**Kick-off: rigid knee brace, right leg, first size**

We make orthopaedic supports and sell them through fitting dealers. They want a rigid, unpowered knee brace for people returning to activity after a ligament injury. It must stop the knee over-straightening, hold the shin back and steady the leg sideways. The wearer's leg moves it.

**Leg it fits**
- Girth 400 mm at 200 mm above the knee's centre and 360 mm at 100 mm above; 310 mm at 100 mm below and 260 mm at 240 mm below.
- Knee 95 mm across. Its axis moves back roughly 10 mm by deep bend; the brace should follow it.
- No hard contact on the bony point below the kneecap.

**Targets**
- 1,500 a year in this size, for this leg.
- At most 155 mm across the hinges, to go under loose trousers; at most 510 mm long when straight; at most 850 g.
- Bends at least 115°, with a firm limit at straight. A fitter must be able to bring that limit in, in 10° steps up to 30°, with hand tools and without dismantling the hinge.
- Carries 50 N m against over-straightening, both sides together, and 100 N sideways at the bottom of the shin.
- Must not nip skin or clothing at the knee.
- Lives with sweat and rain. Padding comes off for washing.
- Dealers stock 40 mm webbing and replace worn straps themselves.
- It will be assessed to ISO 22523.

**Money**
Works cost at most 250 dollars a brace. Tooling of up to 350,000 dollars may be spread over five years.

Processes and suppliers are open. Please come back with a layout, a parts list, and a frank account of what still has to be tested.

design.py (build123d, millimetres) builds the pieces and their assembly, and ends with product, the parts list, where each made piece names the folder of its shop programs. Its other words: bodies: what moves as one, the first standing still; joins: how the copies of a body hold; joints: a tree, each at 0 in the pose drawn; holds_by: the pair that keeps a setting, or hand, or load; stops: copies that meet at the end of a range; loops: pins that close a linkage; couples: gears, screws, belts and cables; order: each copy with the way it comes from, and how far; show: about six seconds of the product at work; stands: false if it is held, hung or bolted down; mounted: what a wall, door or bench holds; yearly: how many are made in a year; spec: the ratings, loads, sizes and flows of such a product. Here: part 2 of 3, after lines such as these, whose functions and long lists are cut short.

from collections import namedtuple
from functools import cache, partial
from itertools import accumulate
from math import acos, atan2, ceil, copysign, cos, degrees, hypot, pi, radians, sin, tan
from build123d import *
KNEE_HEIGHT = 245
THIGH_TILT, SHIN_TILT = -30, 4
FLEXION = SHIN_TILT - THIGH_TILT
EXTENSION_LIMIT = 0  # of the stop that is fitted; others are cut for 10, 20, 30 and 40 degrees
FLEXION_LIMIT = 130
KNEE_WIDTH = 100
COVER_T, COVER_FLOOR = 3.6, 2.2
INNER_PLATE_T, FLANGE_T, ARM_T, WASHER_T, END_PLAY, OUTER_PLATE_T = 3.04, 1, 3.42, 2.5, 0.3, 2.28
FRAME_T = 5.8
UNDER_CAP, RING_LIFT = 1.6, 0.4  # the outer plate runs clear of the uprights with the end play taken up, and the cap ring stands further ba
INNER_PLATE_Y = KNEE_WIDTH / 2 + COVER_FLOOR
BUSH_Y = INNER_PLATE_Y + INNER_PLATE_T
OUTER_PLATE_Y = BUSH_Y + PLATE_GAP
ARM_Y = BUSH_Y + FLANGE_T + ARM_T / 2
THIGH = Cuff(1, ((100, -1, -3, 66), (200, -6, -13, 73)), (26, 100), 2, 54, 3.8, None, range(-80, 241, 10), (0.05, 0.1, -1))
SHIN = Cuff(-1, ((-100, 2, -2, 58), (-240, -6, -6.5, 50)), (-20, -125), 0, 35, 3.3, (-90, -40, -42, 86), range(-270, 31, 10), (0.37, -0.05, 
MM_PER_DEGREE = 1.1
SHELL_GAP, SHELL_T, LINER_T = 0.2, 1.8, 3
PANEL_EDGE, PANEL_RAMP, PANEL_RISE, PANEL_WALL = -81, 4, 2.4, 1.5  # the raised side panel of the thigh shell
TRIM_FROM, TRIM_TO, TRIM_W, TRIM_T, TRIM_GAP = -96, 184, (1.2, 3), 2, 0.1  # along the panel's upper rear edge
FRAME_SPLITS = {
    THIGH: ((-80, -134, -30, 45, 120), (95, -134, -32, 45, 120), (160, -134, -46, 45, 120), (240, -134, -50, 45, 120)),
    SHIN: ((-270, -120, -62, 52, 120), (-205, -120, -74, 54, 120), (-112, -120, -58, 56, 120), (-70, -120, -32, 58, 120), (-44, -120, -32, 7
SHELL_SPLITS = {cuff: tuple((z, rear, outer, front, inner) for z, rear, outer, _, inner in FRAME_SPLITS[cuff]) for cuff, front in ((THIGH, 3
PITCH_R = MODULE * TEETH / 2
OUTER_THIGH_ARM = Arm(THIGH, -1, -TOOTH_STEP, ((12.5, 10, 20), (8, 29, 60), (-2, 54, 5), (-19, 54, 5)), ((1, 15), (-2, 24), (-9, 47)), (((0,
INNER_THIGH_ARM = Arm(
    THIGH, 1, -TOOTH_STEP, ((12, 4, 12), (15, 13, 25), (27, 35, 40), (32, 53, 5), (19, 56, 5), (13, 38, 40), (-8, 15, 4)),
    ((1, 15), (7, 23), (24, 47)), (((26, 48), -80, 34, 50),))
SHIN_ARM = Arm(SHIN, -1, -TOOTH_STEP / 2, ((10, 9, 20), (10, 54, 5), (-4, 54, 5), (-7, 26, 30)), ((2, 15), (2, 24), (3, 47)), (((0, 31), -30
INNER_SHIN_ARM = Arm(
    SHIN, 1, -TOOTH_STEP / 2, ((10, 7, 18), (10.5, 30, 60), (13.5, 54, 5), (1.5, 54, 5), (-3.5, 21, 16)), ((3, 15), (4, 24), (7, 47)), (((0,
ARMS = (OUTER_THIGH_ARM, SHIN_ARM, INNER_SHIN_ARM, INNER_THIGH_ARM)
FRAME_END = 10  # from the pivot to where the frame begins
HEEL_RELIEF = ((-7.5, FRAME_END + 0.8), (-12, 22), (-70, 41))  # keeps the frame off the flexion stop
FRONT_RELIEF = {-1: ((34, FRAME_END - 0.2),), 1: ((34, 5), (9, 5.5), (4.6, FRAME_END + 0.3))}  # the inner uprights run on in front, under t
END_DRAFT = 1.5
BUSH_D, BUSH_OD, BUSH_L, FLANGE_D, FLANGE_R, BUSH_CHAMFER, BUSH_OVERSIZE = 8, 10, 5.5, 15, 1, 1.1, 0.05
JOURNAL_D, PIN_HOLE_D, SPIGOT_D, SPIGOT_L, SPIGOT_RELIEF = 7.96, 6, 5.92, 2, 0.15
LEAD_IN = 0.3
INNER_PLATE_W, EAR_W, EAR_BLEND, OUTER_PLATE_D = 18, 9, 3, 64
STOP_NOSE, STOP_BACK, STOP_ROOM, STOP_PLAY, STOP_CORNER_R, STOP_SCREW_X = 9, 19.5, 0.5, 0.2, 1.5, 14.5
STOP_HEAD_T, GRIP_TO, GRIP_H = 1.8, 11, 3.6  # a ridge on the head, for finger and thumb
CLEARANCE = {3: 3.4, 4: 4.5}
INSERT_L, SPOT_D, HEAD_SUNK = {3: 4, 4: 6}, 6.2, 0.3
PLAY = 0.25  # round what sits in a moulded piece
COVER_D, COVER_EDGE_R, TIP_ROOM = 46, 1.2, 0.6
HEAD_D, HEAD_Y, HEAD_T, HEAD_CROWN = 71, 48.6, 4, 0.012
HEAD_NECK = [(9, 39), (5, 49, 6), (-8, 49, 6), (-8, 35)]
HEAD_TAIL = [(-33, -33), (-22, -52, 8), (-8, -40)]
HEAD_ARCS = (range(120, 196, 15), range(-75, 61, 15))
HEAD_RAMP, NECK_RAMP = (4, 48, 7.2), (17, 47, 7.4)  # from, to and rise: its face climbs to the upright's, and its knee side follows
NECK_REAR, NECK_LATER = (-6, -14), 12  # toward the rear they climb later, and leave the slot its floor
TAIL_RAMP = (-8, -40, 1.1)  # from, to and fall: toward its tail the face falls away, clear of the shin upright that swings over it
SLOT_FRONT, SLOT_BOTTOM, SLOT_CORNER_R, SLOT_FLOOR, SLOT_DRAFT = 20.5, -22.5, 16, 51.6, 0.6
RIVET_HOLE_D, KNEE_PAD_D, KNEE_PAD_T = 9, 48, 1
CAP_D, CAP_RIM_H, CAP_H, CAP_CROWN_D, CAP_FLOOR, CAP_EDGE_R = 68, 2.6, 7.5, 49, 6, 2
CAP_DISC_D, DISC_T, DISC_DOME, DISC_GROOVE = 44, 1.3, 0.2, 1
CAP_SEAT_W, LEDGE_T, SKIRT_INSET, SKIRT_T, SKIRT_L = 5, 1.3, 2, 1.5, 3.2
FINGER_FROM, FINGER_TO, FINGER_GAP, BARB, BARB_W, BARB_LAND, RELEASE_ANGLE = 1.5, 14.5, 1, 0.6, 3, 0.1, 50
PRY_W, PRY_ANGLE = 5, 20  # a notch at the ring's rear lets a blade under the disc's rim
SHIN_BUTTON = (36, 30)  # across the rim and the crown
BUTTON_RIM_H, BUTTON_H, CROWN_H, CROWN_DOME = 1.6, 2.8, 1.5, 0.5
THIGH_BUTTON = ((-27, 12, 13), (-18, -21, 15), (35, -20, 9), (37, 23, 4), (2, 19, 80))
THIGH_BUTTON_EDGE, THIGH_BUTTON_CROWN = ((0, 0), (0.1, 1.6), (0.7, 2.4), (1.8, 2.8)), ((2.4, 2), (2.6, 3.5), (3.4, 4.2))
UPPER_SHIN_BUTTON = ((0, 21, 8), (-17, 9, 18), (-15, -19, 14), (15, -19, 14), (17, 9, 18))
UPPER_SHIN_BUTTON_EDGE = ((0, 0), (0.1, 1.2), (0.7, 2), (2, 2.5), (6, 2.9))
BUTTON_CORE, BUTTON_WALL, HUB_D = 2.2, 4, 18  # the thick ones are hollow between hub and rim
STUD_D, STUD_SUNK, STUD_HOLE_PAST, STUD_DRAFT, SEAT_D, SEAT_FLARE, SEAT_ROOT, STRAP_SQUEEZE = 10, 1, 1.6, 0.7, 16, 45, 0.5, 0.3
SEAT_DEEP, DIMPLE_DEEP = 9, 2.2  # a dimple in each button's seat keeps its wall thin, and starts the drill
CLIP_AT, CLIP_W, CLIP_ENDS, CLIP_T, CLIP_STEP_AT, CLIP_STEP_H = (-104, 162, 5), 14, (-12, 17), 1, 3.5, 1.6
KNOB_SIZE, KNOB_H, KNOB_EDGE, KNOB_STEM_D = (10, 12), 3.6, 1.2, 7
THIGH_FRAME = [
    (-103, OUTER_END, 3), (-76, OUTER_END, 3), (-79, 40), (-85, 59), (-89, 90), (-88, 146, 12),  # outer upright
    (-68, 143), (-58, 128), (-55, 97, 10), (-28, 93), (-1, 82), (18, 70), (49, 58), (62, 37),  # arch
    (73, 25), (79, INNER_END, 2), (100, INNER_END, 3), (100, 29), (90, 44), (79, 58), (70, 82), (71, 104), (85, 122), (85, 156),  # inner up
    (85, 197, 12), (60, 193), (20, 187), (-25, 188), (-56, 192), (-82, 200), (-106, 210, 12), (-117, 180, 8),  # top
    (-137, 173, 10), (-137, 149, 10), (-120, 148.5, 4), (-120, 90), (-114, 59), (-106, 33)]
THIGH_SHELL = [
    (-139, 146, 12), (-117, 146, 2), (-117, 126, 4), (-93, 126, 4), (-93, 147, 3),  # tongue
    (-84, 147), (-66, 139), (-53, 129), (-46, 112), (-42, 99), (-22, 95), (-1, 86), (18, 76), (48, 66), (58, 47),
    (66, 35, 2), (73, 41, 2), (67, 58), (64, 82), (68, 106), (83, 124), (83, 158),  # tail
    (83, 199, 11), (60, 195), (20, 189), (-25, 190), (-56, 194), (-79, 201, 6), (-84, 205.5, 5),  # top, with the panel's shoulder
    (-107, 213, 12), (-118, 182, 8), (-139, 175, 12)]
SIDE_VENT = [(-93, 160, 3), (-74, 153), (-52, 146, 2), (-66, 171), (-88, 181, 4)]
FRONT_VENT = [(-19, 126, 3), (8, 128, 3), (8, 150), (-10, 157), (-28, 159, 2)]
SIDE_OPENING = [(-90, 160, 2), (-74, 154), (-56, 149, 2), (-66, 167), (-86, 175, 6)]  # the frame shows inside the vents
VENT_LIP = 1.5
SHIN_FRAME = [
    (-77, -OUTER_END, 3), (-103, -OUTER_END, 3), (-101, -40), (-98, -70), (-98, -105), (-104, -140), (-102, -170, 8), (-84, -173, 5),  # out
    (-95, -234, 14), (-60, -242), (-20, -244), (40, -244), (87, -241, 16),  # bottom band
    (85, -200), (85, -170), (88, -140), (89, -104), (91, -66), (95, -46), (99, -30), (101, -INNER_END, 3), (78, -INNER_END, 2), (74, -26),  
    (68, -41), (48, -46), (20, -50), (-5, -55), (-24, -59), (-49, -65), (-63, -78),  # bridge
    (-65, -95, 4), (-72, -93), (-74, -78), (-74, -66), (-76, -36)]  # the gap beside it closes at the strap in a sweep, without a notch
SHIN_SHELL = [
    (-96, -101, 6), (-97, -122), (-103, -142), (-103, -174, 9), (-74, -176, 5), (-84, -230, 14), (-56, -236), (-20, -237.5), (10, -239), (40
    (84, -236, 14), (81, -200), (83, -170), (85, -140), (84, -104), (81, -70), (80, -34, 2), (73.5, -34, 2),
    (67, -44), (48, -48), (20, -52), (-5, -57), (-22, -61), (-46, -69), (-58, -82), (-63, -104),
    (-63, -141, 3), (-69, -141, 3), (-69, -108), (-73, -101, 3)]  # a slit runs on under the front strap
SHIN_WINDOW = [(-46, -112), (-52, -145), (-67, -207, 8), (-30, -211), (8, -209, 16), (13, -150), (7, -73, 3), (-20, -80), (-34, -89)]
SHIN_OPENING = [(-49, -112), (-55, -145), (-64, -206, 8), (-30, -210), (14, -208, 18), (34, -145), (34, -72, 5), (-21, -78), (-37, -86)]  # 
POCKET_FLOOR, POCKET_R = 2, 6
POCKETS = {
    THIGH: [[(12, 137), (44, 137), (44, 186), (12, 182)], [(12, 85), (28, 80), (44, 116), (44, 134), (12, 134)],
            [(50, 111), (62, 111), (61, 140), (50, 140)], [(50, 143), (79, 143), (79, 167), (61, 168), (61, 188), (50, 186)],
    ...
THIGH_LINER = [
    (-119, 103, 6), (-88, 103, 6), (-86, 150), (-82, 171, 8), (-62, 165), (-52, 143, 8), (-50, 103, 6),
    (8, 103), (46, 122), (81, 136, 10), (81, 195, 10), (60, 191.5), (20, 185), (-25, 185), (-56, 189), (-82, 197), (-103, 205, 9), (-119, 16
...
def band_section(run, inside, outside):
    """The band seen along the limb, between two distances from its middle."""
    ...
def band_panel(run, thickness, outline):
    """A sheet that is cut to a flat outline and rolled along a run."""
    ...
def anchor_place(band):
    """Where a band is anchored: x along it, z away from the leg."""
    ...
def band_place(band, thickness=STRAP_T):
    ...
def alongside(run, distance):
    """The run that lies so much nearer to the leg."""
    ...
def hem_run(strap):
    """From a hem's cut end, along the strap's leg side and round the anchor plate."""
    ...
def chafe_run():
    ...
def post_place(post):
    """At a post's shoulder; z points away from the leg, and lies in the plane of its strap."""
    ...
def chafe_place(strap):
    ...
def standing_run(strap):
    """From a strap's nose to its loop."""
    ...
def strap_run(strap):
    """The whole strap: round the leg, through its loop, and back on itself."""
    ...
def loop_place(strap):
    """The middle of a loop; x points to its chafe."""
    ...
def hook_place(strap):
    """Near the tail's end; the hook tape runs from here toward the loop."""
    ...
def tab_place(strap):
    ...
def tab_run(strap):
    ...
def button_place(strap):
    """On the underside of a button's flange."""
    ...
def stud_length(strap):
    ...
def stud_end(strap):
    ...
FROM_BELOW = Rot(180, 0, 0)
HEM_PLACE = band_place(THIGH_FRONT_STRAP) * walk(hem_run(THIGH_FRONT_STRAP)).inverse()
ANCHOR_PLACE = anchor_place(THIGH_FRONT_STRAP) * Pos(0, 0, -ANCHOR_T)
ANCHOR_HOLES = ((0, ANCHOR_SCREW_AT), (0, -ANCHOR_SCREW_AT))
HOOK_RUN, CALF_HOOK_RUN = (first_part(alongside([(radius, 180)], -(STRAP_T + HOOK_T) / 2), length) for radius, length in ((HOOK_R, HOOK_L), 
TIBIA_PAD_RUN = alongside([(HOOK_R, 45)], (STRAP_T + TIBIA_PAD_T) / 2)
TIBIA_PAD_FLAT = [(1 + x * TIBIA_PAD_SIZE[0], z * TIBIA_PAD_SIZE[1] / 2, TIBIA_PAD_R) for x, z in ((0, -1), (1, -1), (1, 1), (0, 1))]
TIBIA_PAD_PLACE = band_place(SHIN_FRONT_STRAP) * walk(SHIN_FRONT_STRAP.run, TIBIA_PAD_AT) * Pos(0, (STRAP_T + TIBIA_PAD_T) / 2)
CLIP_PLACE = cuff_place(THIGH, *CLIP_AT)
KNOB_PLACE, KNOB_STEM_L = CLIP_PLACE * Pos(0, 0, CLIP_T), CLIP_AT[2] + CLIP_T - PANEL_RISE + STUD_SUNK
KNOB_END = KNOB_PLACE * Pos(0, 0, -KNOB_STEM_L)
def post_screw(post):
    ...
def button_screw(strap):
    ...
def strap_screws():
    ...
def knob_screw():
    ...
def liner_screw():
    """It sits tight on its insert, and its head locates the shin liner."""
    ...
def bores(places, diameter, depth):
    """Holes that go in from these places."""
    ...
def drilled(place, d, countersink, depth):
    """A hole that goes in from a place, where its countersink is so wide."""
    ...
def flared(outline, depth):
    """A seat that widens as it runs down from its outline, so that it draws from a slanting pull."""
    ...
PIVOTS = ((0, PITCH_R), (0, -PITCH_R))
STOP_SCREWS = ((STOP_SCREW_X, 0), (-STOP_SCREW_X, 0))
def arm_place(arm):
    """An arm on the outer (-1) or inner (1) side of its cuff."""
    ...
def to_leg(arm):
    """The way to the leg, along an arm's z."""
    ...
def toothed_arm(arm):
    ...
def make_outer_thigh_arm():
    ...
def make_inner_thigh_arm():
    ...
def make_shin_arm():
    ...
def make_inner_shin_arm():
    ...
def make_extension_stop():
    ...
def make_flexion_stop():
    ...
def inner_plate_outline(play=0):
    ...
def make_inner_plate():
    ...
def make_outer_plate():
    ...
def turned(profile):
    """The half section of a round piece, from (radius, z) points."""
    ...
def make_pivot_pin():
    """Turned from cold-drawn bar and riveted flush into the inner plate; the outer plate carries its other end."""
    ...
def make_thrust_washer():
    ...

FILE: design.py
def make_hinge_cover():
    """A round boss over the inner plate, which keeps it from turning. It keeps skin and cloth from where the arms close on the stops."""
    with BuildPart() as part:
        with BuildSketch():
            Circle(COVER_D / 2)
        extrude(amount=COVER_T, taper=-1)
        fillet(part.edges().sort_by(Axis.Z)[0], COVER_EDGE_R)
        with BuildSketch(Plane.XY.offset(COVER_FLOOR)):
            add(inner_plate_outline(PLAY))
        extrude(amount=COVER_T, mode=Mode.SUBTRACT)
        with Locations(Pos(0, 0, COVER_FLOOR)), Locations(*STOP_SCREWS):
            Hole(CLEARANCE[4] / 2, TIP_ROOM)
        with Locations(FROM_BELOW):
            CounterSinkHole(CLEARANCE[3] / 2, 1.12 * 3, counter_sink_angle=90)
    return part.part


def make_knee_pad():
    with BuildPart() as part:
        with BuildSketch():
            Circle(KNEE_PAD_D / 2)
        extrude(amount=KNEE_PAD_T)
    return part.part


CAP_SOCKET_R = CAP_DISC_D / 2 - SKIRT_INSET + PLAY


def make_cap_ring():
    """It is bonded over the outer plate's rim. The stops, and all four screws of the hinge, are reached through it."""
    bore, groove = OUTER_PLATE_D / 2 + PLAY, CAP_DISC_D / 2 + DISC_GROOVE
    with BuildPart() as part:
        with BuildSketch(Plane.XZ) as section:
            Polygon((bore, RING_LIFT), (CAP_D / 2, RING_LIFT), (CAP_D / 2, CAP_RIM_H), (CAP_CROWN_D / 2, CAP_H), (groove, CAP_H), (groove, CAP_FLOOR),
                    (CAP_SOCKET_R, CAP_FLOOR), (CAP_SOCKET_R, CAP_FLOOR - LEDGE_T), (CAP_CROWN_D / 2, CAP_FLOOR - LEDGE_T),
                    (bore - CAP_SEAT_W, OUTER_PLATE_T), (bore, OUTER_PLATE_T), align=None)
            fillet([v for v in section.vertices() if (round(v.X, 2), round(v.Y, 2)) in ((CAP_D / 2, CAP_RIM_H), (CAP_CROWN_D / 2, CAP_H))], CAP_EDGE_R)
        revolve(axis=Axis.Z)
        with BuildSketch(Plane.XZ):
            foot = CAP_FLOOR - LEAD_IN
            Polygon((0, 0), (0, 2 * CAP_H), (-bore, 2 * CAP_H), (-bore, foot + (bore - groove) * tan(radians(PRY_ANGLE))), (-groove, foot), (-groove, 0), align=None)
        extrude(amount=PRY_W / 2, both=True, mode=Mode.SUBTRACT)
    return part.part


def make_cap_disc():
    """Its skirt is slit into four spring fingers, whose barbs catch under the ring's ledge. A blade in the ring's notch lifts it out."""
    r, skirt, tip = CAP_DISC_D / 2, CAP_DISC_D / 2 - SKIRT_INSET, CAP_SOCKET_R + BARB
    back = lambda radius: (radius, -LEDGE_T - (radius - CAP_SOCKET_R) / tan(radians(RELEASE_ANGLE)))
    across = lambda start, end, depth: [Solid.make_box(2 * r, end - start, depth, Plane((-r, y, -depth))) for y in (start, -end)]
    ring = turned([(skirt - BARB, -SKIRT_L), (skirt, -SKIRT_L), (tip, back(tip)[1] - BARB_LAND), back(tip), back(skirt), (skirt - BARB, back(skirt)[1])])
    barbs = [Solid.revolve(ring.face(), 360, Axis.Z) & band for band in across(FINGER_TO - BARB_W, FINGER_TO + FINGER_GAP / 2, SKIRT_L)]
    with BuildPart() as part:
        with BuildSketch(Plane.XZ) as section:
            with BuildLine():
                dome = TangentArc((0, DISC_T + DISC_DOME), (r, DISC_T), tangent=(1, 0))
                Polyline(dome @ 1, (r, 0), (skirt, 0), (skirt, -SKIRT_L), (skirt - SKIRT_T, -SKIRT_L), (skirt - SKIRT_T, 0), (0, 0), dome @ 0)
            make_face()
            fillet(section.vertices().group_by(Axis.X)[-1].sort_by(Axis.Y)[-1], DISC_T / 2)
        revolve(axis=Axis.Z)
        add([barb for pair in barbs for barb in pair.solids()])
        add(across(FINGER_FROM, FINGER_TO, FINGER_GAP) + across(FINGER_TO, FINGER_TO + FINGER_GAP, SKIRT_L), mode=Mode.SUBTRACT)
    return part.part


# ---- Frames and shells

def hinge_room(arm):
    """What the frame leaves free round an arm's toothed end. It widens away from the leg."""
    if arm == OUTER_THIGH_ARM:
        return head_slot()
    with BuildSketch(Plane.XY.offset(ARM_T / 2 + to_leg(arm) * FRAME_T * 1.5)) as outline:
        Polygon((HEEL_RELIEF[-1][0], -2 * FRAME_END), (CAP_D / 2, -2 * FRAME_END), *FRONT_RELIEF[arm.side], *HEEL_RELIEF, align=None)
    return arm_place(arm) * extrude(outline.sketch, 3 * FRAME_T, dir=(0, 0, -to_leg(arm)), taper=-END_DRAFT, mode=Mode.PRIVATE)


ON_HEAD = Rot(90, 0, 0)  # x forward, y up the thigh, z away from the knee


def climb(x, y, ramp):
    share = lambda value, start, end: ease((value - start) / (end - start))
    return ramp[2] * share(y - NECK_LATER * share(x, *NECK_REAR), *ramp[:2])


def head_knee_side(x, y):
    """It is crowned, for the two parts of the tool that meet at its middle, and its neck runs out into the upright."""
    return HEAD_Y + HEAD_CROWN * hypot(y, 1) + climb(x, y, NECK_RAMP)


def head_face(x, y):
    start, end, fall = TAIL_RAMP
    return HEAD_Y + HEAD_T + climb(x, y, HEAD_RAMP) - fall * ease((y - start) / (end - start))


SLOT_PLANE = Plane(Pos(SLOT_FRONT, 0, SLOT_FLOOR) * Rot(0, -SLOT_DRAFT, 0))


def head_slot():
    """The room in which the inner plate swings, and where the outer thigh upright ends."""
    rear, end = HEEL_RELIEF[-1][0], PITCH_R + FRAME_END - 0.2
    with BuildPart() as slot:
        with BuildSketch(Plane.XY.offset(SLOT_FLOOR - 1.2)) as outline:
            Polygon((rear, SLOT_BOTTOM - 1.5), (SLOT_FRONT, SLOT_BOTTOM), (SLOT_FRONT, end), *((x, y + PITCH_R) for x, y in HEEL_RELIEF), align=None)
            fillet(outline.vertices().sort_by_distance((SLOT_FRONT, SLOT_BOTTOM))[0], SLOT_CORNER_R)
        extrude(amount=2 * FRAME_T, taper=-END_DRAFT)
        split(bisect_by=SLOT_PLANE)
    return ON_HEAD * slot.part


def round_corners(radius, angles):
    """The points that steer a flowing curve along a circle."""
    reach = radius / cos(radians(angles.step / 2))
    return [(reach * cos(radians(a)), reach * sin(radians(a))) for a in angles]


@cache
def head():
    """A thick round plate with a raised rim."""
    arcs = [round_corners(HEAD_D / 2, arc) for arc in HEAD_ARCS]
    outline, grid = flowing([*HEAD_NECK, *arcs[0], *HEAD_TAIL, *arcs[1]], spacing=1.2), (range(-44, 45, 2), sorted({*range(-56, 0, 4), *range(-2, 61, 2)}))
    with BuildPart() as part:
        add(panel(on_flat, grid, head_knee_side, head_face, [(outline, HEAD_EDGE)]))
    return ON_HEAD * part.part


def strap_bed():
    """The room into which the lower thigh strap's hem is pushed. It is open below, and its walls lean back for the tool."""
    strap, fold, deep = THIGH_FRONT_STRAP, ANCHOR_T / 2 + STRAP_T + PLAY, ANCHOR_T + 1.5 * STRAP_T - STRAP_SQUEEZE
    run = [(-BED_END_R, BED_END), (0, fold + ANCHOR_SIZE[0]), *first_part(strap.run, STRAP_BED)[1:]]
    place = band_place(strap) * Pos(-fold, deep) * walk(run[:1]).inverse()
    bed = extrude(place * band_section([(radius and radius - deep * (radius > 0), amount) for radius, amount in run], 0, BED_END_R - 0.1), STRAP_W, both=True, mode=Mode.PRIVATE)
    top = (band_place(strap) * Pos(0, deep, -STRAP_W / 2 - 1)).position
    return split(bed, Plane(top, z_dir=BED_TOP), keep=Keep.BOTTOM, mode=Mode.PRIVATE)


def stud_places(cuff):
    """Where posts, buttons and the knob stand on the frame, and how thick each is there."""
    studs = [(post_place(post), STUD_D) for post in POSTS if post[0].cuff == cuff] + [(stud_end(strap), STUD_D) for strap in BUTTONS if strap.cuff == cuff]
    return studs + [(KNOB_END, KNOB_STEM_D)] * (cuff == THIGH)


def frame_holes(cuff):
    """Drilled in a jig after moulding: (place, diameter, countersink, depth)."""
    through = FRAME_T + 4
    holes = [(post_screw(post), POST_HOLE_D, 2.24 * 4, through) for post in POSTS if post[0].cuff == cuff]
    holes += [(place, CLEARANCE[4], 2.24 * 4, through) for place in [*(button_screw(strap) for strap in BUTTONS if strap.cuff == cuff), *strap_screws() * (cuff == THIGH)]]
    if cuff == SHIN:
        return [*holes, (liner_screw(), 3 + 1, 0, through)]
    rivets = [ON_THIGH.inverse() * HINGES[0] * Pos(*pivot, HEAD_Y) * FROM_BELOW for pivot in PIVOTS]
    return [*holes, (knob_screw(), CLEARANCE[3], 2.24 * 3, through), *((place, RIVET_HOLE_D, 0, SLOT_FLOOR - HEAD_Y + PLAY) for place in rivets)]


def frame_moulding(cuff, **cutter):
    """A frame as it fills its mould."""
    outline, windows = (THIGH_FRAME, [contour(SIDE_OPENING), contour(FRONT_VENT, -VENT_LIP)]) if cuff == THIGH else (SHIN_FRAME, [contour(SHIN_OPENING)])
    blank = cuff_panel(cuff, partial(leg_side, cuff), partial(frame_face, cuff), [(points, FRAME_EDGE) for points in (contour(outline), *windows)], cuff == THIGH,
                       splits=FRAME_SPLITS[cuff], pockets=[contour([(*corner, POCKET_R) for corner in pocket]) for pocket in POCKETS[cuff]], **cutter)
    rooms = [hinge_room(arm) for arm in ARMS if arm.cuff == cuff]
    rooms += [place * FROM_BELOW * flared(Circle(d / 2 + PLAY), 2.5 * STUD_SUNK) for place, d in stud_places(cuff)]
    bed, boss = (strap_bed(), head()) if cuff == THIGH else (None, None)
    with BuildPart() as part:
        add(blank)
        if cuff == THIGH:
            add(boss)
            add(bed, mode=Mode.SUBTRACT)
        add(rooms, mode=Mode.SUBTRACT)
    return part.part


def frame(cuff):
    moulding, holes = frame_moulding(cuff), [drilled(*hole) for hole in frame_holes(cuff)]
    tangs = [arm_place(arm) * toothed_arm(arm) for arm in ARMS if arm.cuff == cuff]
    with BuildPart() as part:
        add(moulding)
        add(tangs, mode=Mode.SUBTRACT)
        add(holes, mode=Mode.SUBTRACT)
    return part.part

def make_thigh_frame():
    return frame(THIGH)


def make_shin_frame():
    return frame(SHIN)


def shell_seats(cuff):
    """Flat seats for chafes, buttons and clip: (place, outline)."""
    seats = [(post_place(post) * Pos(0, 0, CHAFE_SEAT_H), Circle(CHAFE_SEAT_D / 2)) for post in POSTS if post[0].cuff == cuff]
    seats += [(anchor_place(strap) * Pos(0, 0, -under), Circle(SEAT_D / 2)) for strap, under in BUTTONS.items() if strap.cuff == cuff]
    return seats + [(CLIP_PLACE, clip_outline())] * (cuff == THIGH)


def shell_holes(cuff):
    """Drilled in a jig after moulding, clear of the studs: (place, diameter, countersink, depth)."""
    return [(place, d + 2 * PLAY, 0, FRAME_T + SHELL_T) for (place, _), (_, d) in zip(shell_seats(cuff), stud_places(cuff))]


def shell_moulding(cuff, **cutter):
    """A shell as it fills its mould."""
    outline, windows = (THIGH_SHELL, (SIDE_VENT, FRONT_VENT)) if cuff == THIGH else (SHIN_SHELL, (SHIN_WINDOW,))
    inside, outside = partial(shell_inside, cuff), partial(shell_outside, cuff)
    blank = cuff_panel(cuff, inside, outside, [(contour(outline), SHELL_EDGE), *((contour(window), BEVEL_EDGE) for window in windows)], cuff == THIGH,
                       splits=SHELL_SPLITS[cuff], **cutter)
    wall = sheet(partial(on_cuff, cuff), cuff_grid(cuff, cuff == THIGH), lambda angle, z: outside(angle, z) - SEAT_ROOT)
    seats = [min((place * flared(seat, SEAT_DEEP)).split(wall, Keep.ALL), key=lambda solid: solid.distance_to(place.position)) for place, seat in shell_seats(cuff)]
    dimple = Solid.make_cone(STUD_D / 2 - DIMPLE_DEEP, STUD_D / 2 + 1, DIMPLE_DEEP + 1, Plane.XY.offset(-DIMPLE_DEEP))
    dimples = [anchor_place(strap) * Pos(0, 0, -under) * dimple for strap, under in BUTTONS.items() if strap.cuff == cuff]
    with BuildPart() as part:
        add(blank)
        add(seats)
        add(dimples, mode=Mode.SUBTRACT)
    return part.part


def shell(cuff):
    moulding, holes = shell_moulding(cuff), [drilled(*hole) for hole in shell_holes(cuff)]
    with BuildPart() as part:
        add(moulding)
        add(holes, mode=Mode.SUBTRACT)
    return part.part


def make_thigh_shell():
    return shell(THIGH)


def make_shin_shell():
    return shell(SHIN)


TRIM_HEIGHT = SHELL_GAP + PANEL_RISE


def trim_outline():
    """A crescent along the thigh shell's upper rear edge."""
    edge = contour(THIGH_SHELL, TRIM_GAP)
    spots = [(u, v, du, dv) for (u, v), (du, dv) in zip(edge, leftward(edge, MM_PER_DEGREE)) if u < TRIM_FROM and v > TRIM_TO]
    widths = [TRIM_W[0] + (TRIM_W[1] - TRIM_W[0]) * sin(pi * k / (len(spots) - 1)) for k in range(len(spots))]
    return contour([(u, v) for u, v, *_ in spots] + [(u - du * w, v - dv * w) for (u, v, du, dv), w in zip(spots, widths)][::-1])


def edge_trim(past=0):
    """Its walls stand along the knee's axis."""
    surface = partial(on_cuff, THIGH)
    rails = rim(surface, level(TRIM_HEIGHT), level(TRIM_HEIGHT + TRIM_T), trim_outline(), CUT_EDGE, 1, MM_PER_DEGREE)
    face = Pos(0, past) * trimmed(sheet(surface, cuff_grid(THIGH), level(TRIM_HEIGHT)), Wire(rails[0]))
    with BuildPart() as part:
        add(Solid.extrude(face, (0, -TRIM_T - past, 0)))
    return part.part


def make_edge_trim():
    return edge_trim()


# ---- Liners, wings and straps

HEMMED_RUN = [*hem_run(THIGH_FRONT_STRAP), *strap_run(THIGH_FRONT_STRAP)]
THIGH_WING = THIGH_REAR_STRAP._replace(run=tuple(alongside(standing_run(THIGH_REAR_STRAP), (STRAP_T + WING_T) / 2)))


def liner(cuff, outline, under=0, thickness=LINER_T):
    """Flat foam that lies in the cone of a cuff."""
    blank = cuff_panel(cuff._replace(blend=None), level(-FRAME_T - under - thickness), level(-FRAME_T - under), [(contour(outline), CUT_EDGE)])
    holes = bores([liner_screw() * Pos(0, 0, FRAME_T)], SPOT_D, FRAME_T + 1) if cuff == SHIN else []
    with BuildPart() as part:
        add(blank)
        if holes:
            add(holes, mode=Mode.SUBTRACT)
    return part.part


def make_thigh_liner():
    return liner(THIGH, THIGH_LINER)


def make_vent_pad():
    return liner(THIGH, VENT_PAD, LINER_T, VENT_PAD_T)


def make_shin_liner():
    return liner(SHIN, SHIN_LINER)


def make_shin_pad():
    with BuildPart() as part:
        add(band_panel(SHIN_PAD.run, PAD_T, SHIN_PAD_FLAT))
    return part.part


def make_tibia_pad():
    with BuildPart() as part:
        add(band_panel(TIBIA_PAD_RUN, TIBIA_PAD_T, TIBIA_PAD_FLAT))
    return part.part


def make_thigh_wing():
    with BuildPart() as part:
        add(band_panel(THIGH_WING.run, WING_T, THIGH_WING_FLAT))
        with Locations(Pos(NOSE, 0) * Rot(90, 0, 0)):
            Cylinder(STUD_D / 2 + PLAY, 2 * WING_T, mode=Mode.SUBTRACT)
    return part.part


def make_calf_wing():
    with BuildPart() as part:
        add(band_panel(CALF_WING.run, WING_T, CALF_WING_FLAT))
    return part.part


def webbing(run, thickness=STRAP_T, eye=NOSE, nose_r=NOSE_R, tail_r=TAIL_R):
    with BuildPart() as part:
        extrude(band_section(run, thickness / 2, thickness / 2), STRAP_W / 2, both=True)
        corners = lambda end: [e for e in part.edges() if abs(e.length - thickness) < 1e-3 and abs((e.center() - end).length - STRAP_W / 2) < 1e-3]
        if tail_r:
            fillet(corners(walk(run).position), tail_r)
        if eye:
            fillet(corners(Vector()), nose_r)
            with Locations(Pos(eye, 0) * Rot(90, 0, 0)):
                Cylinder(STUD_D / 2 + PLAY, 2 * CHAFE_T, mode=Mode.SUBTRACT)
    return part.part


def make_thigh_front_strap():
    """The anchor's screws pass through both layers of its hem."""
    with BuildPart() as part:
        add(webbing(HEMMED_RUN, eye=None))
        with Locations(HEM_PLACE.inverse() * ANCHOR_PLACE), Locations(*ANCHOR_HOLES):
            Cylinder(CLEARANCE[4] / 2, 4 * ANCHOR_T, mode=Mode.SUBTRACT)
    return part.part


def make_thigh_rear_strap():
    return webbing(strap_run(THIGH_REAR_STRAP))


def make_shin_front_strap():
    return webbing(strap_run(SHIN_FRONT_STRAP))


def make_upper_calf_strap():
    return webbing(strap_run(UPPER_CALF_STRAP))


def make_calf_strap():
    return webbing(strap_run(CALF_STRAP))


def make_thigh_strap_tab():
    return webbing(tab_run(THIGH_REAR_STRAP), TAB_T, tail_r=0)


def make_shin_strap_tab():
    return webbing(tab_run(SHIN_FRONT_STRAP), TAB_T, tail_r=0)


def hook_tape(run):
    with BuildPart() as part:
        extrude(band_section(run, HOOK_T / 2, HOOK_T / 2), HOOK_W / 2, both=True)
    return part.part


def make_hook_tab():
    return hook_tape(HOOK_RUN)


def make_calf_hook_tab():
    return hook_tape(CALF_HOOK_RUN)


def make_anchor_plate():
    with BuildPart() as part:
        with BuildSketch():
            RectangleRounded(*ANCHOR_SIZE, 1)
        extrude(amount=ANCHOR_T)
        with Locations(*ANCHOR_HOLES):
            Hole(4 / 2)
    return part.part


def make_chafe():
    """Folded round its loop and sewn shut; the post goes through both layers."""
    return webbing(chafe_run(), eye=CHAFE_NOSE, nose_r=CHAFE_NOSE_R, tail_r=CHAFE_NOSE_R)


def post_length(chafes):
    """From a post's shoulder to the underside of its head."""
    return CHAFE_SEAT_H + chafes * CHAFE_T + SWIVEL_ROOM


def strap_post(chafes):
    """Tapped M4 right through; its mouth is countersunk clear of the screw's head. A key in its socket holds it while the screw is tightened."""
    neck, stud, head = post_length(chafes), STUD_D / 2, POST_HEAD_D / 2
    top = neck + POST_HEAD_T
    with BuildPart() as part:
        revolve(turned([
            (4 / 2, POST_MOUTH - POST_SPIGOT_L), (4 / 2 + POST_MOUTH, -POST_SPIGOT_L),
            (SPIGOT_D / 2 - LEAD_IN, -POST_SPIGOT_L), (SPIGOT_D / 2, LEAD_IN - POST_SPIGOT_L), (SPIGOT_D / 2, 0),
            (stud - LEAD_IN, 0), (stud, LEAD_IN), (stud, neck), (head - LEAD_IN, neck), (head, neck + LEAD_IN), (head, top - POST_HEAD_T / 2),
            (head - POST_HEAD_T, top), (4 / 2, top)]), Axis.Z)
        with BuildSketch(Plane.XY.offset(top)):
            RegularPolygon(POST_KEY / 2, 6, major_radius=False)
        extrude(amount=-POST_SOCKET_L, mode=Mode.SUBTRACT)
    return part.part


def make_strap_post():
    return strap_post(1)


def make_twin_post():
    return strap_post(2)


def stud(d, length, thread):
    """It stands under a button or the knob, and its hole takes an insert. A screw from the leg side draws it tight onto the frame."""
    foot, seat, tip = d / 2 - length * tan(radians(STUD_DRAFT)), INSERT_L[thread] + PLAY - length, CLEARANCE[thread] / 2
    with BuildPart() as part:
        revolve(turned([(0, 2 * STUD_SUNK), (d / 2, 2 * STUD_SUNK), (d / 2, 0), (foot, LEAD_IN - length), (foot - LEAD_IN, -length), (0, -length)]), Axis.Z)
    with BuildPart() as hole:
        revolve(turned([(0, -length), ((thread + 1) / 2, -length), ((thread + 1) / 2, seat), (tip, seat), (tip - 0.1, STUD_HOLE_PAST), (0, STUD_HOLE_PAST)]), Axis.Z)
    return part.part, hole.part


def button(cap, strap, hollow=None):
    """Its stud carries the strap's eye. hollow: the outline within which its underside is cored out."""
    stem, hole = stud(STUD_D, stud_length(strap), 4)
    with BuildPart() as part:
        add(cap)
        if hollow:
            with BuildSketch():
                add(hollow)
                Circle(HUB_D / 2, mode=Mode.SUBTRACT)
                Circle(HUB_D / 2 - BUTTON_CORE)
                Circle(STUD_D / 2, mode=Mode.SUBTRACT)
            extrude(amount=BUTTON_CORE, mode=Mode.SUBTRACT)
        add(stem)
        add(hole, mode=Mode.SUBTRACT)
    return part.part


def rounded_outline(corners):
    with BuildSketch() as outline:
        with BuildLine():
            FilletPolyline(*(corner[:2] for corner in corners), radius=[corner[2] for corner in corners], close=True)
        make_face()
    return outline.sketch


def terraced(outline, edge):
    """A cap on an outline, through the (inset, height) rows of its edge."""
    half = outline.bounding_box().size.Y / 2
    return loft([Pos(0, 0, height) * scale(outline, 1 - inset / half, about=(0, 0, 0), mode=Mode.PRIVATE) for inset, height in edge], ruled=True, mode=Mode.PRIVATE)


def make_shin_button():
    rim, crown, top = SHIN_BUTTON[0] / 2, SHIN_BUTTON[1] / 2, BUTTON_H + CROWN_H
    with BuildPart() as cap:
        with BuildSketch(Plane.XZ) as section:
            with BuildLine():
                dome = TangentArc((0, top + CROWN_DOME), (crown, top), tangent=(1, 0))
                Polyline(dome @ 1, (crown, BUTTON_H), (crown + DISC_GROOVE / 2, BUTTON_H), (rim, BUTTON_RIM_H), (rim, 0), (0, 0), dome @ 0)
            make_face()
            for corner, radius in (((crown, top), CROWN_H / 2), ((rim, BUTTON_RIM_H), CAP_EDGE_R)):
                fillet(section.vertices().sort_by_distance(corner)[0], radius)
        revolve(axis=Axis.Z)
    return button(cap.part, CALF_STRAP, Circle(rim - BUTTON_WALL))


def make_upper_shin_button():
    """A flat cap, slightly pointed at the top."""
    return button(terraced(rounded_outline(UPPER_SHIN_BUTTON), UPPER_SHIN_BUTTON_EDGE), SHIN_FRONT_STRAP)


def make_thigh_button():
    """A shield with a raised crown, which runs out to a point at its lower rear corner."""
    outline = rounded_outline(THIGH_BUTTON)
    return button(terraced(outline, THIGH_BUTTON_EDGE) + terraced(outline, THIGH_BUTTON_CROWN), THIGH_REAR_STRAP, offset(outline, -BUTTON_WALL + 0.2))


def clip_outline(start=CLIP_ENDS[0]):
    with BuildSketch() as outline:
        with Locations((0, (start + CLIP_ENDS[1]) / 2)):
            RectangleRounded(CLIP_W, CLIP_ENDS[1] - start, CLIP_W / 2 - 0.5)
    return outline.sketch


def make_thigh_clip():
    """A stepped latch, which holds the shell's side panel down on the frame. The knob sits in a notch of its step, and keeps it from turning."""
    tongue, step = clip_outline(), clip_outline(CLIP_STEP_AT)
    with BuildPart() as part:
        extrude(step, CLIP_T + CLIP_STEP_H)
        fillet(part.edges().group_by(Axis.Z)[-1], CLIP_STEP_H / 2)
        with BuildSketch(Plane.XY.offset(CLIP_T)):
            Ellipse(KNOB_SIZE[0] / 2 + PLAY, KNOB_SIZE[1] / 2 + PLAY)
        extrude(amount=CLIP_STEP_H, mode=Mode.SUBTRACT)
        extrude(tongue, CLIP_T)
        Hole(KNOB_STEM_D / 2 + PLAY)
    return part.part


def make_clip_knob():
    stem, hole = stud(KNOB_STEM_D, KNOB_STEM_L, 3)
    with BuildPart() as part:
        with BuildSketch():
            Ellipse(KNOB_SIZE[0] / 2, KNOB_SIZE[1] / 2)
        extrude(amount=KNOB_H)
        fillet(part.edges().group_by(Axis.Z)[-1], KNOB_EDGE)
        add(stem)
        add(hole, mode=Mode.SUBTRACT)
    return part.part


# ---- Standard parts

def screw(d, length, head, top, key):
    with BuildPart() as part:
        revolve(turned([(0, -length), (0.4 * d, -length), (d / 2, 0.1 * d - length), *head, (0, top)]), Axis.Z)
        with BuildSketch(Plane.XY.offset(top)):
            RegularPolygon(key / 2, 6, major_radius=False)
        extrude(amount=-0.4 * d, mode=Mode.SUBTRACT)
    return part.part


def make_countersunk_screw(d, length):
    """ISO 10642"""
    return screw(d, length, [(d / 2, -0.62 * d), (1.12 * d, 0)], 0, {3: 2, 4: 2.5}[d])


def make_button_screw(d, length):
    """ISO 7380"""
    return screw(d, length, [(d / 2, 0), (0.95 * d, 0), (0.95 * d, 0.08 * d), (0.85 * d, 0.25 * d), (0.65 * d, 0.44 * d), (0.42 * d, 0.55 * d)], 0.55 * d, {3: 2, 4: 2.5}[d])


def make_insert(d):
    with BuildPart() as part:
        revolve(turned([(d / 2, 0), (d / 2, -INSERT_L[d]), (d / 2 + 0.5, -INSERT_L[d]), (d / 2 + 0.5, 0)]), Axis.Z)
    return part.part


def make_strap_loop():
    """A seamless rectangular ring for standard 40 mm webbing."""
    with BuildPart() as part:
        with BuildSketch(mode=Mode.PRIVATE) as middle:
            RectangleRounded(LOOP_PITCH, LOOP_SLOT[1] + LOOP_WIRE, LOOP_CORNER_R)
        path = middle.sketch.wire()
        with BuildSketch(Plane(path @ 0, z_dir=path % 0)):
            Circle(LOOP_WIRE / 2)
        sweep(path=path)
    return part.part


def make_bush():
    """DIN ISO 3547 wrapped flanged bush, for a housing of 10 H7."""
    bore, outside = BUSH_D / 2, (BUSH_OD + BUSH_OVERSIZE) / 2
    with BuildPart() as part:
        revolve(turned([(bore + LEAD_IN, 0), (FLANGE_D / 2, 0), (FLANGE_D / 2, FLANGE_T), (outside, FLANGE_T), (outside, BUSH_L - LEAD_IN),
                        (outside - LEAD_IN, BUSH_L), (bore, BUSH_L), (bore, LEAD_IN)]), Axis.Z)
        fillet(part.edges().filter_by(GeomType.CIRCLE).filter_by_position(Axis.Z, FLANGE_T, FLANGE_T).sort_by(SortBy.RADIUS)[0], FLANGE_R)
    return part.part


# The link stands halfway between thigh and shin, and each of them is turned about its own pivot.
LINK = Pos(0, 0, KNEE_HEIGHT) * Rot(0, (THIGH_TILT + SHIN_TILT) / 2, 0)
ON_THIGH = LINK * Pos(0, 0, PITCH_R) * Rot(0, -FLEXION / 2, 0) * Pos(0, 0, -PITCH_R)
ON_SHIN = LINK * Pos(0, 0, -PITCH_R) * Rot(0, FLEXION / 2, 0) * Pos(0, 0, PITCH_R)
HINGES = (LINK * Rot(90, 0, 0), LINK * Rot(-90, 0, 0))  # outer, inner; z points away from the knee
CUFFS = {THIGH: ON_THIGH, SHIN: ON_SHIN}
KNEE_PAD_PLACE = ON_HEAD * Pos(0, 0, head_knee_side(0, KNEE_PAD_D / 4) - KNEE_PAD_T)

if __name__ == "__main__":
    pivots = [hinge * Pos(*pivot) for hinge in HINGES for pivot in PIVOTS]  # outer thigh, outer shin, inner shin, inner thigh
    stops = [hinge * Rot(0, 0, turn) for hinge in HINGES for turn in (0, 180)]
    bush, pin, washer = make_bush(), make_pivot_pin(), make_thrust_washer()
    inner_plate, outer_plate, extension_stop, flexion_stop = make_inner_plate(), make_outer_plate(), make_extension_stop(), make_flexion_stop()
    cap_ring, cap_disc, small_insert = make_cap_ring(), make_cap_disc(), make_insert(3)
    hook_tab, calf_hook_tab, shin_tab, button_insert = make_hook_tab(), make_calf_hook_tab(), make_shin_strap_tab(), make_insert(4)
    loop, chafe, single_post = make_strap_loop(), make_chafe(), make_strap_post()
    pivot_screw, stop_screw = make_button_screw(4, 6), make_button_screw(3, 12)
    strap_screw, stud_screw = make_countersunk_screw(4, 8), make_countersunk_screw(4, 12)
    assembly = Compound(children=[
        ON_THIGH * make_thigh_frame(),  # Thigh frame-1
        ON_THIGH * make_thigh_shell(),  # Thigh shell-1
        ON_THIGH * make_edge_trim(),  # Edge trim-1
        ON_THIGH * make_thigh_liner(),  # Thigh liner-1
        ON_THIGH * make_vent_pad(),  # Vent pad-1
        ON_THIGH * band_place(THIGH_WING, -WING_T) * make_thigh_wing(),  # Thigh wing-1
        ON_THIGH * HEM_PLACE * make_thigh_front_strap(),  # Thigh front strap-1
        ON_THIGH * ANCHOR_PLACE * make_anchor_plate(),  # Anchor plate-1
        *[ON_THIGH * place * strap_screw for place in strap_screws()],  # Strap screw
        ON_THIGH * band_place(THIGH_REAR_STRAP) * make_thigh_rear_strap(),  # Thigh rear strap-1
        ON_THIGH * tab_place(THIGH_REAR_STRAP) * make_thigh_strap_tab(),  # Thigh strap tab-1
        ON_THIGH * button_place(THIGH_REAR_STRAP) * make_thigh_button(),  # Thigh button-1
        ON_THIGH * CLIP_PLACE * make_thigh_clip(),  # Thigh clip-1
        ON_THIGH * KNOB_PLACE * make_clip_knob(),  # Clip knob-1
        ON_THIGH * KNOB_END * FROM_BELOW * small_insert,  # Knob insert-1
        ON_THIGH * knob_screw() * make_countersunk_screw(3, 10),  # Clip screw-1
        ON_THIGH * KNEE_PAD_PLACE * make_knee_pad(),  # Knee pad-1
        ON_SHIN * make_shin_frame(),  # Shin frame-1
        ON_SHIN * make_shin_shell(),  # Shin shell-1
        ON_SHIN * make_shin_liner(),  # Shin liner-1
        ON_SHIN * liner_screw() * make_button_screw(3, 5),  # Liner screw-1
        ON_SHIN * liner_screw() * small_insert,  # Frame insert-1
        ON_SHIN * band_place(SHIN_PAD, PAD_T) * make_shin_pad(),  # Shin pad-1
        ON_SHIN * TIBIA_PAD_PLACE * make_tibia_pad(),  # Tibia pad-1
        ON_SHIN * band_place(CALF_WING, -WING_T) * make_calf_wing(),  # Calf wing-1
        ON_SHIN * band_place(SHIN_FRONT_STRAP) * make_shin_front_strap(),  # Shin front strap-1
        ON_SHIN * band_place(UPPER_CALF_STRAP) * make_upper_calf_strap(),  # Upper calf strap-1
        ON_SHIN * band_place(CALF_STRAP) * make_calf_strap(),  # Calf strap-1
        *[ON_SHIN * tab_place(strap) * shin_tab for strap in STRAPS if strap.cuff == SHIN],  # Shin strap tab
        *[CUFFS[strap.cuff] * hook_place(strap) * hook_tab for strap in STRAPS if strap not in CALF_STRAPS],  # Hook tab
        *[ON_SHIN * hook_place(strap) * calf_hook_tab for strap in CALF_STRAPS],  # Calf hook tab
        ON_SHIN * button_place(SHIN_FRONT_STRAP) * make_upper_shin_button(),  # Upper shin button-1
        ON_SHIN * button_place(CALF_STRAP) * make_shin_button(),  # Shin button-1
        *[CUFFS[strap.cuff] * stud_end(strap) * FROM_BELOW * button_insert for strap in BUTTONS],  # Button insert
        *[CUFFS[strap.cuff] * button_screw(strap) * stud_screw for strap in BUTTONS],  # Button screw
        *[CUFFS[strap.cuff] * loop_place(strap) * loop for strap in STRAPS],  # Strap loop
        *[CUFFS[strap.cuff] * chafe_place(strap) * chafe for strap in STRAPS],  # Chafe
        *[CUFFS[post[0].cuff] * post_place(post) * single_post for post in POSTS if len(post) == 1],  # Strap post
        ON_SHIN * post_place(POSTS[2]) * make_twin_post(),  # Twin post-1
        *[CUFFS[post[0].cuff] * post_screw(post) * stud_screw for post in POSTS],  # Post screw
        ON_THIGH * arm_place(OUTER_THIGH_ARM) * make_outer_thigh_arm(),  # Outer thigh arm-1
        ON_THIGH * arm_place(INNER_THIGH_ARM) * make_inner_thigh_arm(),  # Inner thigh arm-1
        ON_SHIN * arm_place(SHIN_ARM) * make_shin_arm(),  # Shin arm-1
        ON_SHIN * arm_place(INNER_SHIN_ARM) * make_inner_shin_arm(),  # Inner shin arm-1
        *[pivot * Pos(0, 0, BUSH_Y) * bush for pivot in pivots],  # Bush
        *[pivot * Pos(0, 0, ARM_Y + ARM_T / 2) * washer for pivot in pivots],  # Thrust washer
        *[hinge * Pos(0, 0, INNER_PLATE_Y) * inner_plate for hinge in HINGES],  # Inner plate
        *[pivot * Pos(0, 0, INNER_PLATE_Y) * pin for pivot in pivots],  # Pivot pin
        *[hinge * Pos(0, 0, OUTER_PLATE_Y) * outer_plate for hinge in HINGES],  # Outer plate
        *[pivot * Pos(0, 0, OUTER_PLATE_Y + OUTER_PLATE_T) * pivot_screw for pivot in pivots],  # Pivot screw
        *[place * Pos(0, 0, OUTER_PLATE_Y) * extension_stop for place in stops[::2]],  # Extension stop
        *[place * Pos(0, 0, OUTER_PLATE_Y) * flexion_stop for place in stops[1::2]],  # Flexion stop
        *[place * Pos(STOP_SCREW_X, 0, OUTER_PLATE_Y + STOP_HEAD_T) * stop_screw for place in stops],  # Stop screw

        HINGES[1] * Pos(0, 0, KNEE_WIDTH / 2) * make_hinge_cover(),  # Hinge cover-1
        HINGES[1] * Pos(0, 0, KNEE_WIDTH / 2) * FROM_BELOW * make_countersunk_screw(3, 5),  # Cover screw-1
        *[hinge * Pos(0, 0, OUTER_PLATE_Y) * cap_ring for hinge in HINGES],  # Cap ring
        *[hinge * Pos(0, 0, OUTER_PLATE_Y + CAP_FLOOR) * cap_disc for hinge in HINGES],  # Cap disc
    ])


# ---- The product

def copies(name, *numbers):
    return [f"{name}-{n}" for n in numbers]


def point(place):
    return [round(v, 3) for v in place.position]


def way_of(place, way):
    return point(Location((0, 0, 0), place.orientation) * Pos(*way))


def put(names, place, way=(0, 0, 1), travel=20):
    """A step of the assembly: these copies come from that way of a place."""
    return {"put": names, "from": way_of(place, way), "travel": travel}


def arm_steps(n):
    name = ARM_NAMES[n - 1]
    return {"group": name, "steps": [{"put": [name]}, put([f"Bush-{n}"], HINGES[(n - 1) // 2], DOWN, 8)]}


def cuff_steps(cuff, name, path):
    """The arms get their bushes, and stand in line in the mould. The frame is moulded round them, and then takes its shell."""
    at, arms = CUFFS[cuff], [n for n, arm in enumerate(ARMS, 1) if arm.cuff == cuff]
    return [*map(arm_steps, arms), {"put": [f"{name} frame-1"]}, *(put([f"@{ARM_NAMES[n - 1]}"], at, (0, 0, -cuff.way), 60) for n in arms),
            {"put": [f"{name} shell-1"], "path": [way_of(at, move) for move in path]}]


def chafe_steps(n):
    return [{"put": [f"Strap loop-{n}"]}, {"put": [f"Chafe-{n}"], "in_place": "threaded"}]


def post_steps(n):
    """Each chafe is sewn round its loop, and two that share a post to each other. The post goes through them, and is screwed on from the leg side."""
    post = POSTS[n - 1]
    at, (first, *others) = CUFFS[post[0].cuff] * post_place(post), (STRAPS.index(strap) + 1 for strap in post)
    twin = [step for k in others for step in ({"group": f"chafe {k}", "steps": chafe_steps(k)}, put([f"@chafe {k}"], at))]
    return [{"group": f"chafe {first}", "steps": chafe_steps(first) + twin}, put([f"@chafe {first}"], at), put([POST_NAMES[n - 1]], at), put([f"Post screw-{n}"], at, DOWN)]


def sewn(strap, way):
    """On the bench a strap gets its hook tape, and its tab or anchor plate from that way."""
    n, at = STRAPS.index(strap), CUFFS[strap.cuff]
    return {"group": STRAP_NAMES[n], "steps": [
        {"put": [STRAP_NAMES[n]]}, put([END_NAMES[n]], at * anchor_place(strap), way, 45), put([HOOK_NAMES[n]], at * hook_place(strap), travel=45)]}


def strap_steps(strap):
    return [sewn(strap, (0, 0, 1)), {"put": [f"@{STRAP_NAMES[STRAPS.index(strap)]}"], "in_place": "threaded"}]


def anchor_steps():
    """The hem slides round the cuff, under the shell, to the end of its bed. There its two screws meet the plate."""
    at = ON_THIGH * ANCHOR_PLACE
    slide = {"at": point(at * Pos(0, 0, -THIGH.rings[0][-1])), "axis": way_of(at, (0, 1, 0)), "angle": 36}
    return [sewn(THIGH_FRONT_STRAP, (0, 1, 0)), {**put(["@Thigh front strap-1"], at, (1, 0, 1), 40), "turn": slide}, put(copies("Strap screw", 1, 2), at, DOWN)]


def button_steps(strap):
    n = list(BUTTONS).index(strap) + 1
    name, place = BUTTON_NAMES[n - 1], CUFFS[strap.cuff] * button_place(strap)
    return [{"group": name, "steps": [{"put": [name]}, put([f"Button insert-{n}"], place, DOWN)]}, put([f"@{name}"], place), put([f"Button screw-{n}"], place, DOWN)]


def knob_steps():
    at = ON_THIGH * KNOB_PLACE
    return [put(["Thigh clip-1"], at), {"group": "knob", "steps": [{"put": ["Clip knob-1"]}, put(["Knob insert-1"], at, DOWN)]}, put(["@knob"], at), put(["Clip screw-1"], at, DOWN)]


def link_steps(n):
    """The outer hinge's inner plate slides into the head from behind, and its pins are riveted in place. The inner hinge's is riveted on the bench."""
    hinge = HINGES[n - 1]
    pins = put(copies("Pivot pin", 2 * n - 1, 2 * n), hinge)
    return [put(["Inner plate-1"], ON_THIGH, (-1, 0, 0), 70), pins] if n == 1 else [
        {"group": "inner plate", "steps": [{"put": ["Inner plate-2"]}, pins, put(["Hinge cover-1"], hinge, DOWN), put(["Cover screw-1"], hinge, DOWN)]},
        put(["@inner plate"], hinge, DOWN)]


def hinge_steps(n):
    hinge, pair = HINGES[n - 1], (2 * n - 1, 2 * n)
    return [
        put(copies("Thrust washer", *pair), hinge),
        {"group": f"outer plate {n}", "steps": [{"put": [f"Outer plate-{n}"]}, put([f"Cap ring-{n}"], hinge)]},
        put([f"@outer plate {n}"], hinge), put(copies("Pivot screw", *pair), hinge),
        put([f"Extension stop-{n}", f"Flexion stop-{n}"], hinge), put(copies("Stop screw", *pair), hinge), put([f"Cap disc-{n}"], hinge)]


DOWN = (0, 0, -1)
ARM_NAMES = ("Outer thigh arm-1", "Shin arm-1", "Inner shin arm-1", "Inner thigh arm-1")
BUTTON_NAMES = ("Thigh button-1", "Upper shin button-1", "Shin button-1")
POST_NAMES = ("Strap post-1", "Strap post-2", "Twin post-1", "Strap post-3")
STRAP_NAMES = ("Thigh front strap-1", "Thigh rear strap-1", "Shin front strap-1", "Upper calf strap-1", "Calf strap-1")
HOOK_NAMES = (*copies("Hook tab", 1, 2, 3), *copies("Calf hook tab", 1, 2))
END_NAMES = ("Anchor plate-1", "Thigh strap tab-1", *copies("Shin strap tab", 1, 2, 3))
THIGH_STEPS = [
    *cuff_steps(THIGH, "Thigh", (Vector(THIGH.slide) * 60, (10, 0, -210))), put(["Edge trim-1"], ON_THIGH, (0, -1, 0)), *knob_steps(), *post_steps(1), *post_steps(2),
    put(["Thigh wing-1"], ON_THIGH * button_place(THIGH_REAR_STRAP), travel=160), *anchor_steps(), *strap_steps(THIGH_REAR_STRAP),
    *button_steps(THIGH_REAR_STRAP), put(["Thigh liner-1"], ON_THIGH, -Vector(THIGH.slide), 130), put(["Vent pad-1"], ON_THIGH, (-0.2, 0.3, 1), 90)]
SHIN_STEPS = [
    *cuff_steps(SHIN, "Shin", (Vector(SHIN.slide) * 220,)), put(["Frame insert-1"], ON_SHIN * liner_screw()),
    *post_steps(3), *post_steps(4), put(["Calf wing-1"], ON_SHIN, (-1, 0.5, 0), 80),
    *strap_steps(UPPER_CALF_STRAP), *strap_steps(SHIN_FRONT_STRAP), *strap_steps(CALF_STRAP),
    *button_steps(SHIN_FRONT_STRAP), *button_steps(CALF_STRAP), put(["Tibia pad-1"], ON_SHIN, (-1, 0.3, 0), 30),
    put(["Shin liner-1"], ON_SHIN, (-0.3, 0.1, 1), 160), put(["Liner screw-1"], ON_SHIN * liner_screw()), put(["Shin pad-1"], ON_SHIN, (-1, 0.3, 0), 60)]


def members(steps):
    return [name for step in steps for name in (members(step["steps"]) if "group" in step else step["put"]) if name[0] != "@"]


def made(name, material, finish, **more):
    return {name: {"folder": name.lower().replace(" ", "_"), "material": material, "finish": finish, **more}}


CARBON, WHITE, IVORY, SATIN, BLACK = "#1e1c1a plastic", "#f1e9dd plastic", "#e2d8c8 plastic", "#cfc5b7 plastic", "#1e1c1a anodised"
WEBBING, TAB, FOAM = "#ddd1bf fabric", "#ddd1bf plastic", "#8f8678 foam"
TURN = [(EXTENSION_LIMIT - FLEXION) / 2, (FLEXION_LIMIT - FLEXION) / 2]
UPPER_PIVOT, LOWER_PIVOT = (point(LINK * Pos(0, -ARM_Y, way * PITCH_R)) for way in (1, -1))
INNER_UPPER_PIVOT, INNER_LOWER_PIVOT = (point(LINK * Pos(0, ARM_Y, way * PITCH_R)) for way in (1, -1))
ACROSS = [0, 1, 0]
STOP_TORQUE, SHIN_LEVER = 50, 225  # N m on the two extension stops, from the shin pressing on the bottom band
STRAP_PULL = 350  # N on each end of a strap that reacts this moment 70 mm from its cuff's far band
SIDE_LOAD = 100  # N across the bottom band

product = {
    "name": "Carbon-fibre knee brace",
    "yearly": 1500,  # a catalogue brace, in this size and for this leg
    "pieces": {
        **made("Thigh frame", "PA6-GF30", CARBON), **made("Shin frame", "PA6-GF30", CARBON), **made("Hinge cover", "PA6-GF30", CARBON),
        **made("Thigh shell", "PC-ABS", WHITE), **made("Shin shell", "PC-ABS", WHITE), **made("Edge trim", "PC-ABS", "#12a9c0 plastic"),
        **made("Cap ring", "PC-ABS", IVORY), **made("Cap disc", "PC-ABS", IVORY),
        **made("Thigh button", "PA6", IVORY), **made("Upper shin button", "PA6", IVORY), **made("Shin button", "PA6", IVORY),
        **made("Thigh clip", "PA6", SATIN), **made("Clip knob", "PA6", SATIN),
        **made("Outer thigh arm", "aluminium 7075-T6", BLACK), **made("Inner thigh arm", "aluminium 7075-T6", BLACK),
        **made("Shin arm", "aluminium 7075-T6", BLACK), **made("Inner shin arm", "aluminium 7075-T6", BLACK),
        **made("Inner plate", "stainless steel 304", "stainless steel"), **made("Outer plate", "aluminium 7075-T6", "#9a9184 anodised"),
        **made("Extension stop", "aluminium 7075-T6", BLACK), **made("Flexion stop", "aluminium 7075-T6", BLACK),
        **made("Pivot pin", "stainless steel 304", "stainless steel", set=True), **made("Thrust washer", "acetal (POM)", "black plastic"),
        **made("Strap post", "aluminium 7075-T6", "silver anodised"), **made("Twin post", "aluminium 7075-T6", "silver anodised"),
        **made("Anchor plate", "aluminium 7075-T6", BLACK),
        **made("Thigh strap tab", "PET", TAB, flexible=True), **made("Shin strap tab", "PET", TAB, flexible=True),
        # Nylon webbing with a loop face, and hook tape; the straps are drawn closed, at one girth
        **made("Thigh front strap", "fabric", WEBBING), **made("Thigh rear strap", "fabric", WEBBING),
        **made("Shin front strap", "fabric", WEBBING), **made("Upper calf strap", "fabric", WEBBING),
        **made("Calf strap", "fabric", WEBBING), **made("Chafe", "fabric", WEBBING),
        **made("Hook tab", "fabric", WEBBING), **made("Calf hook tab", "fabric", WEBBING),
        **made("Thigh wing", "ASA", "#d6cab8 plastic", flexible=True), **made("Calf wing", "ASA", "#d6cab8 plastic", flexible=True),
        # Foam with a fabric face
        **made("Thigh liner", "foam", FOAM), **made("Shin liner", "foam", FOAM), **made("Shin pad", "foam", FOAM), **made("Tibia pad", "foam", FOAM),
        **made("Vent pad", "fabric", "#cdbfab fabric"), **made("Knee pad", "felt", "#2a2724 felt"),
        "Bush": {"bought": "flanged PTFE-lined bush 8 x 10 x 5.5, flange 15 x 1", "material": "phosphor bronze", "finish": "bronze", "grams": 2},
        "Strap loop": {"bought": "seamless rectangular ring for 40 mm webbing, 41 x 8 inside, 4 mm round section", "material": "aluminium 6061-T6",
                       "finish": "silver anodised", "grams": 3.7},
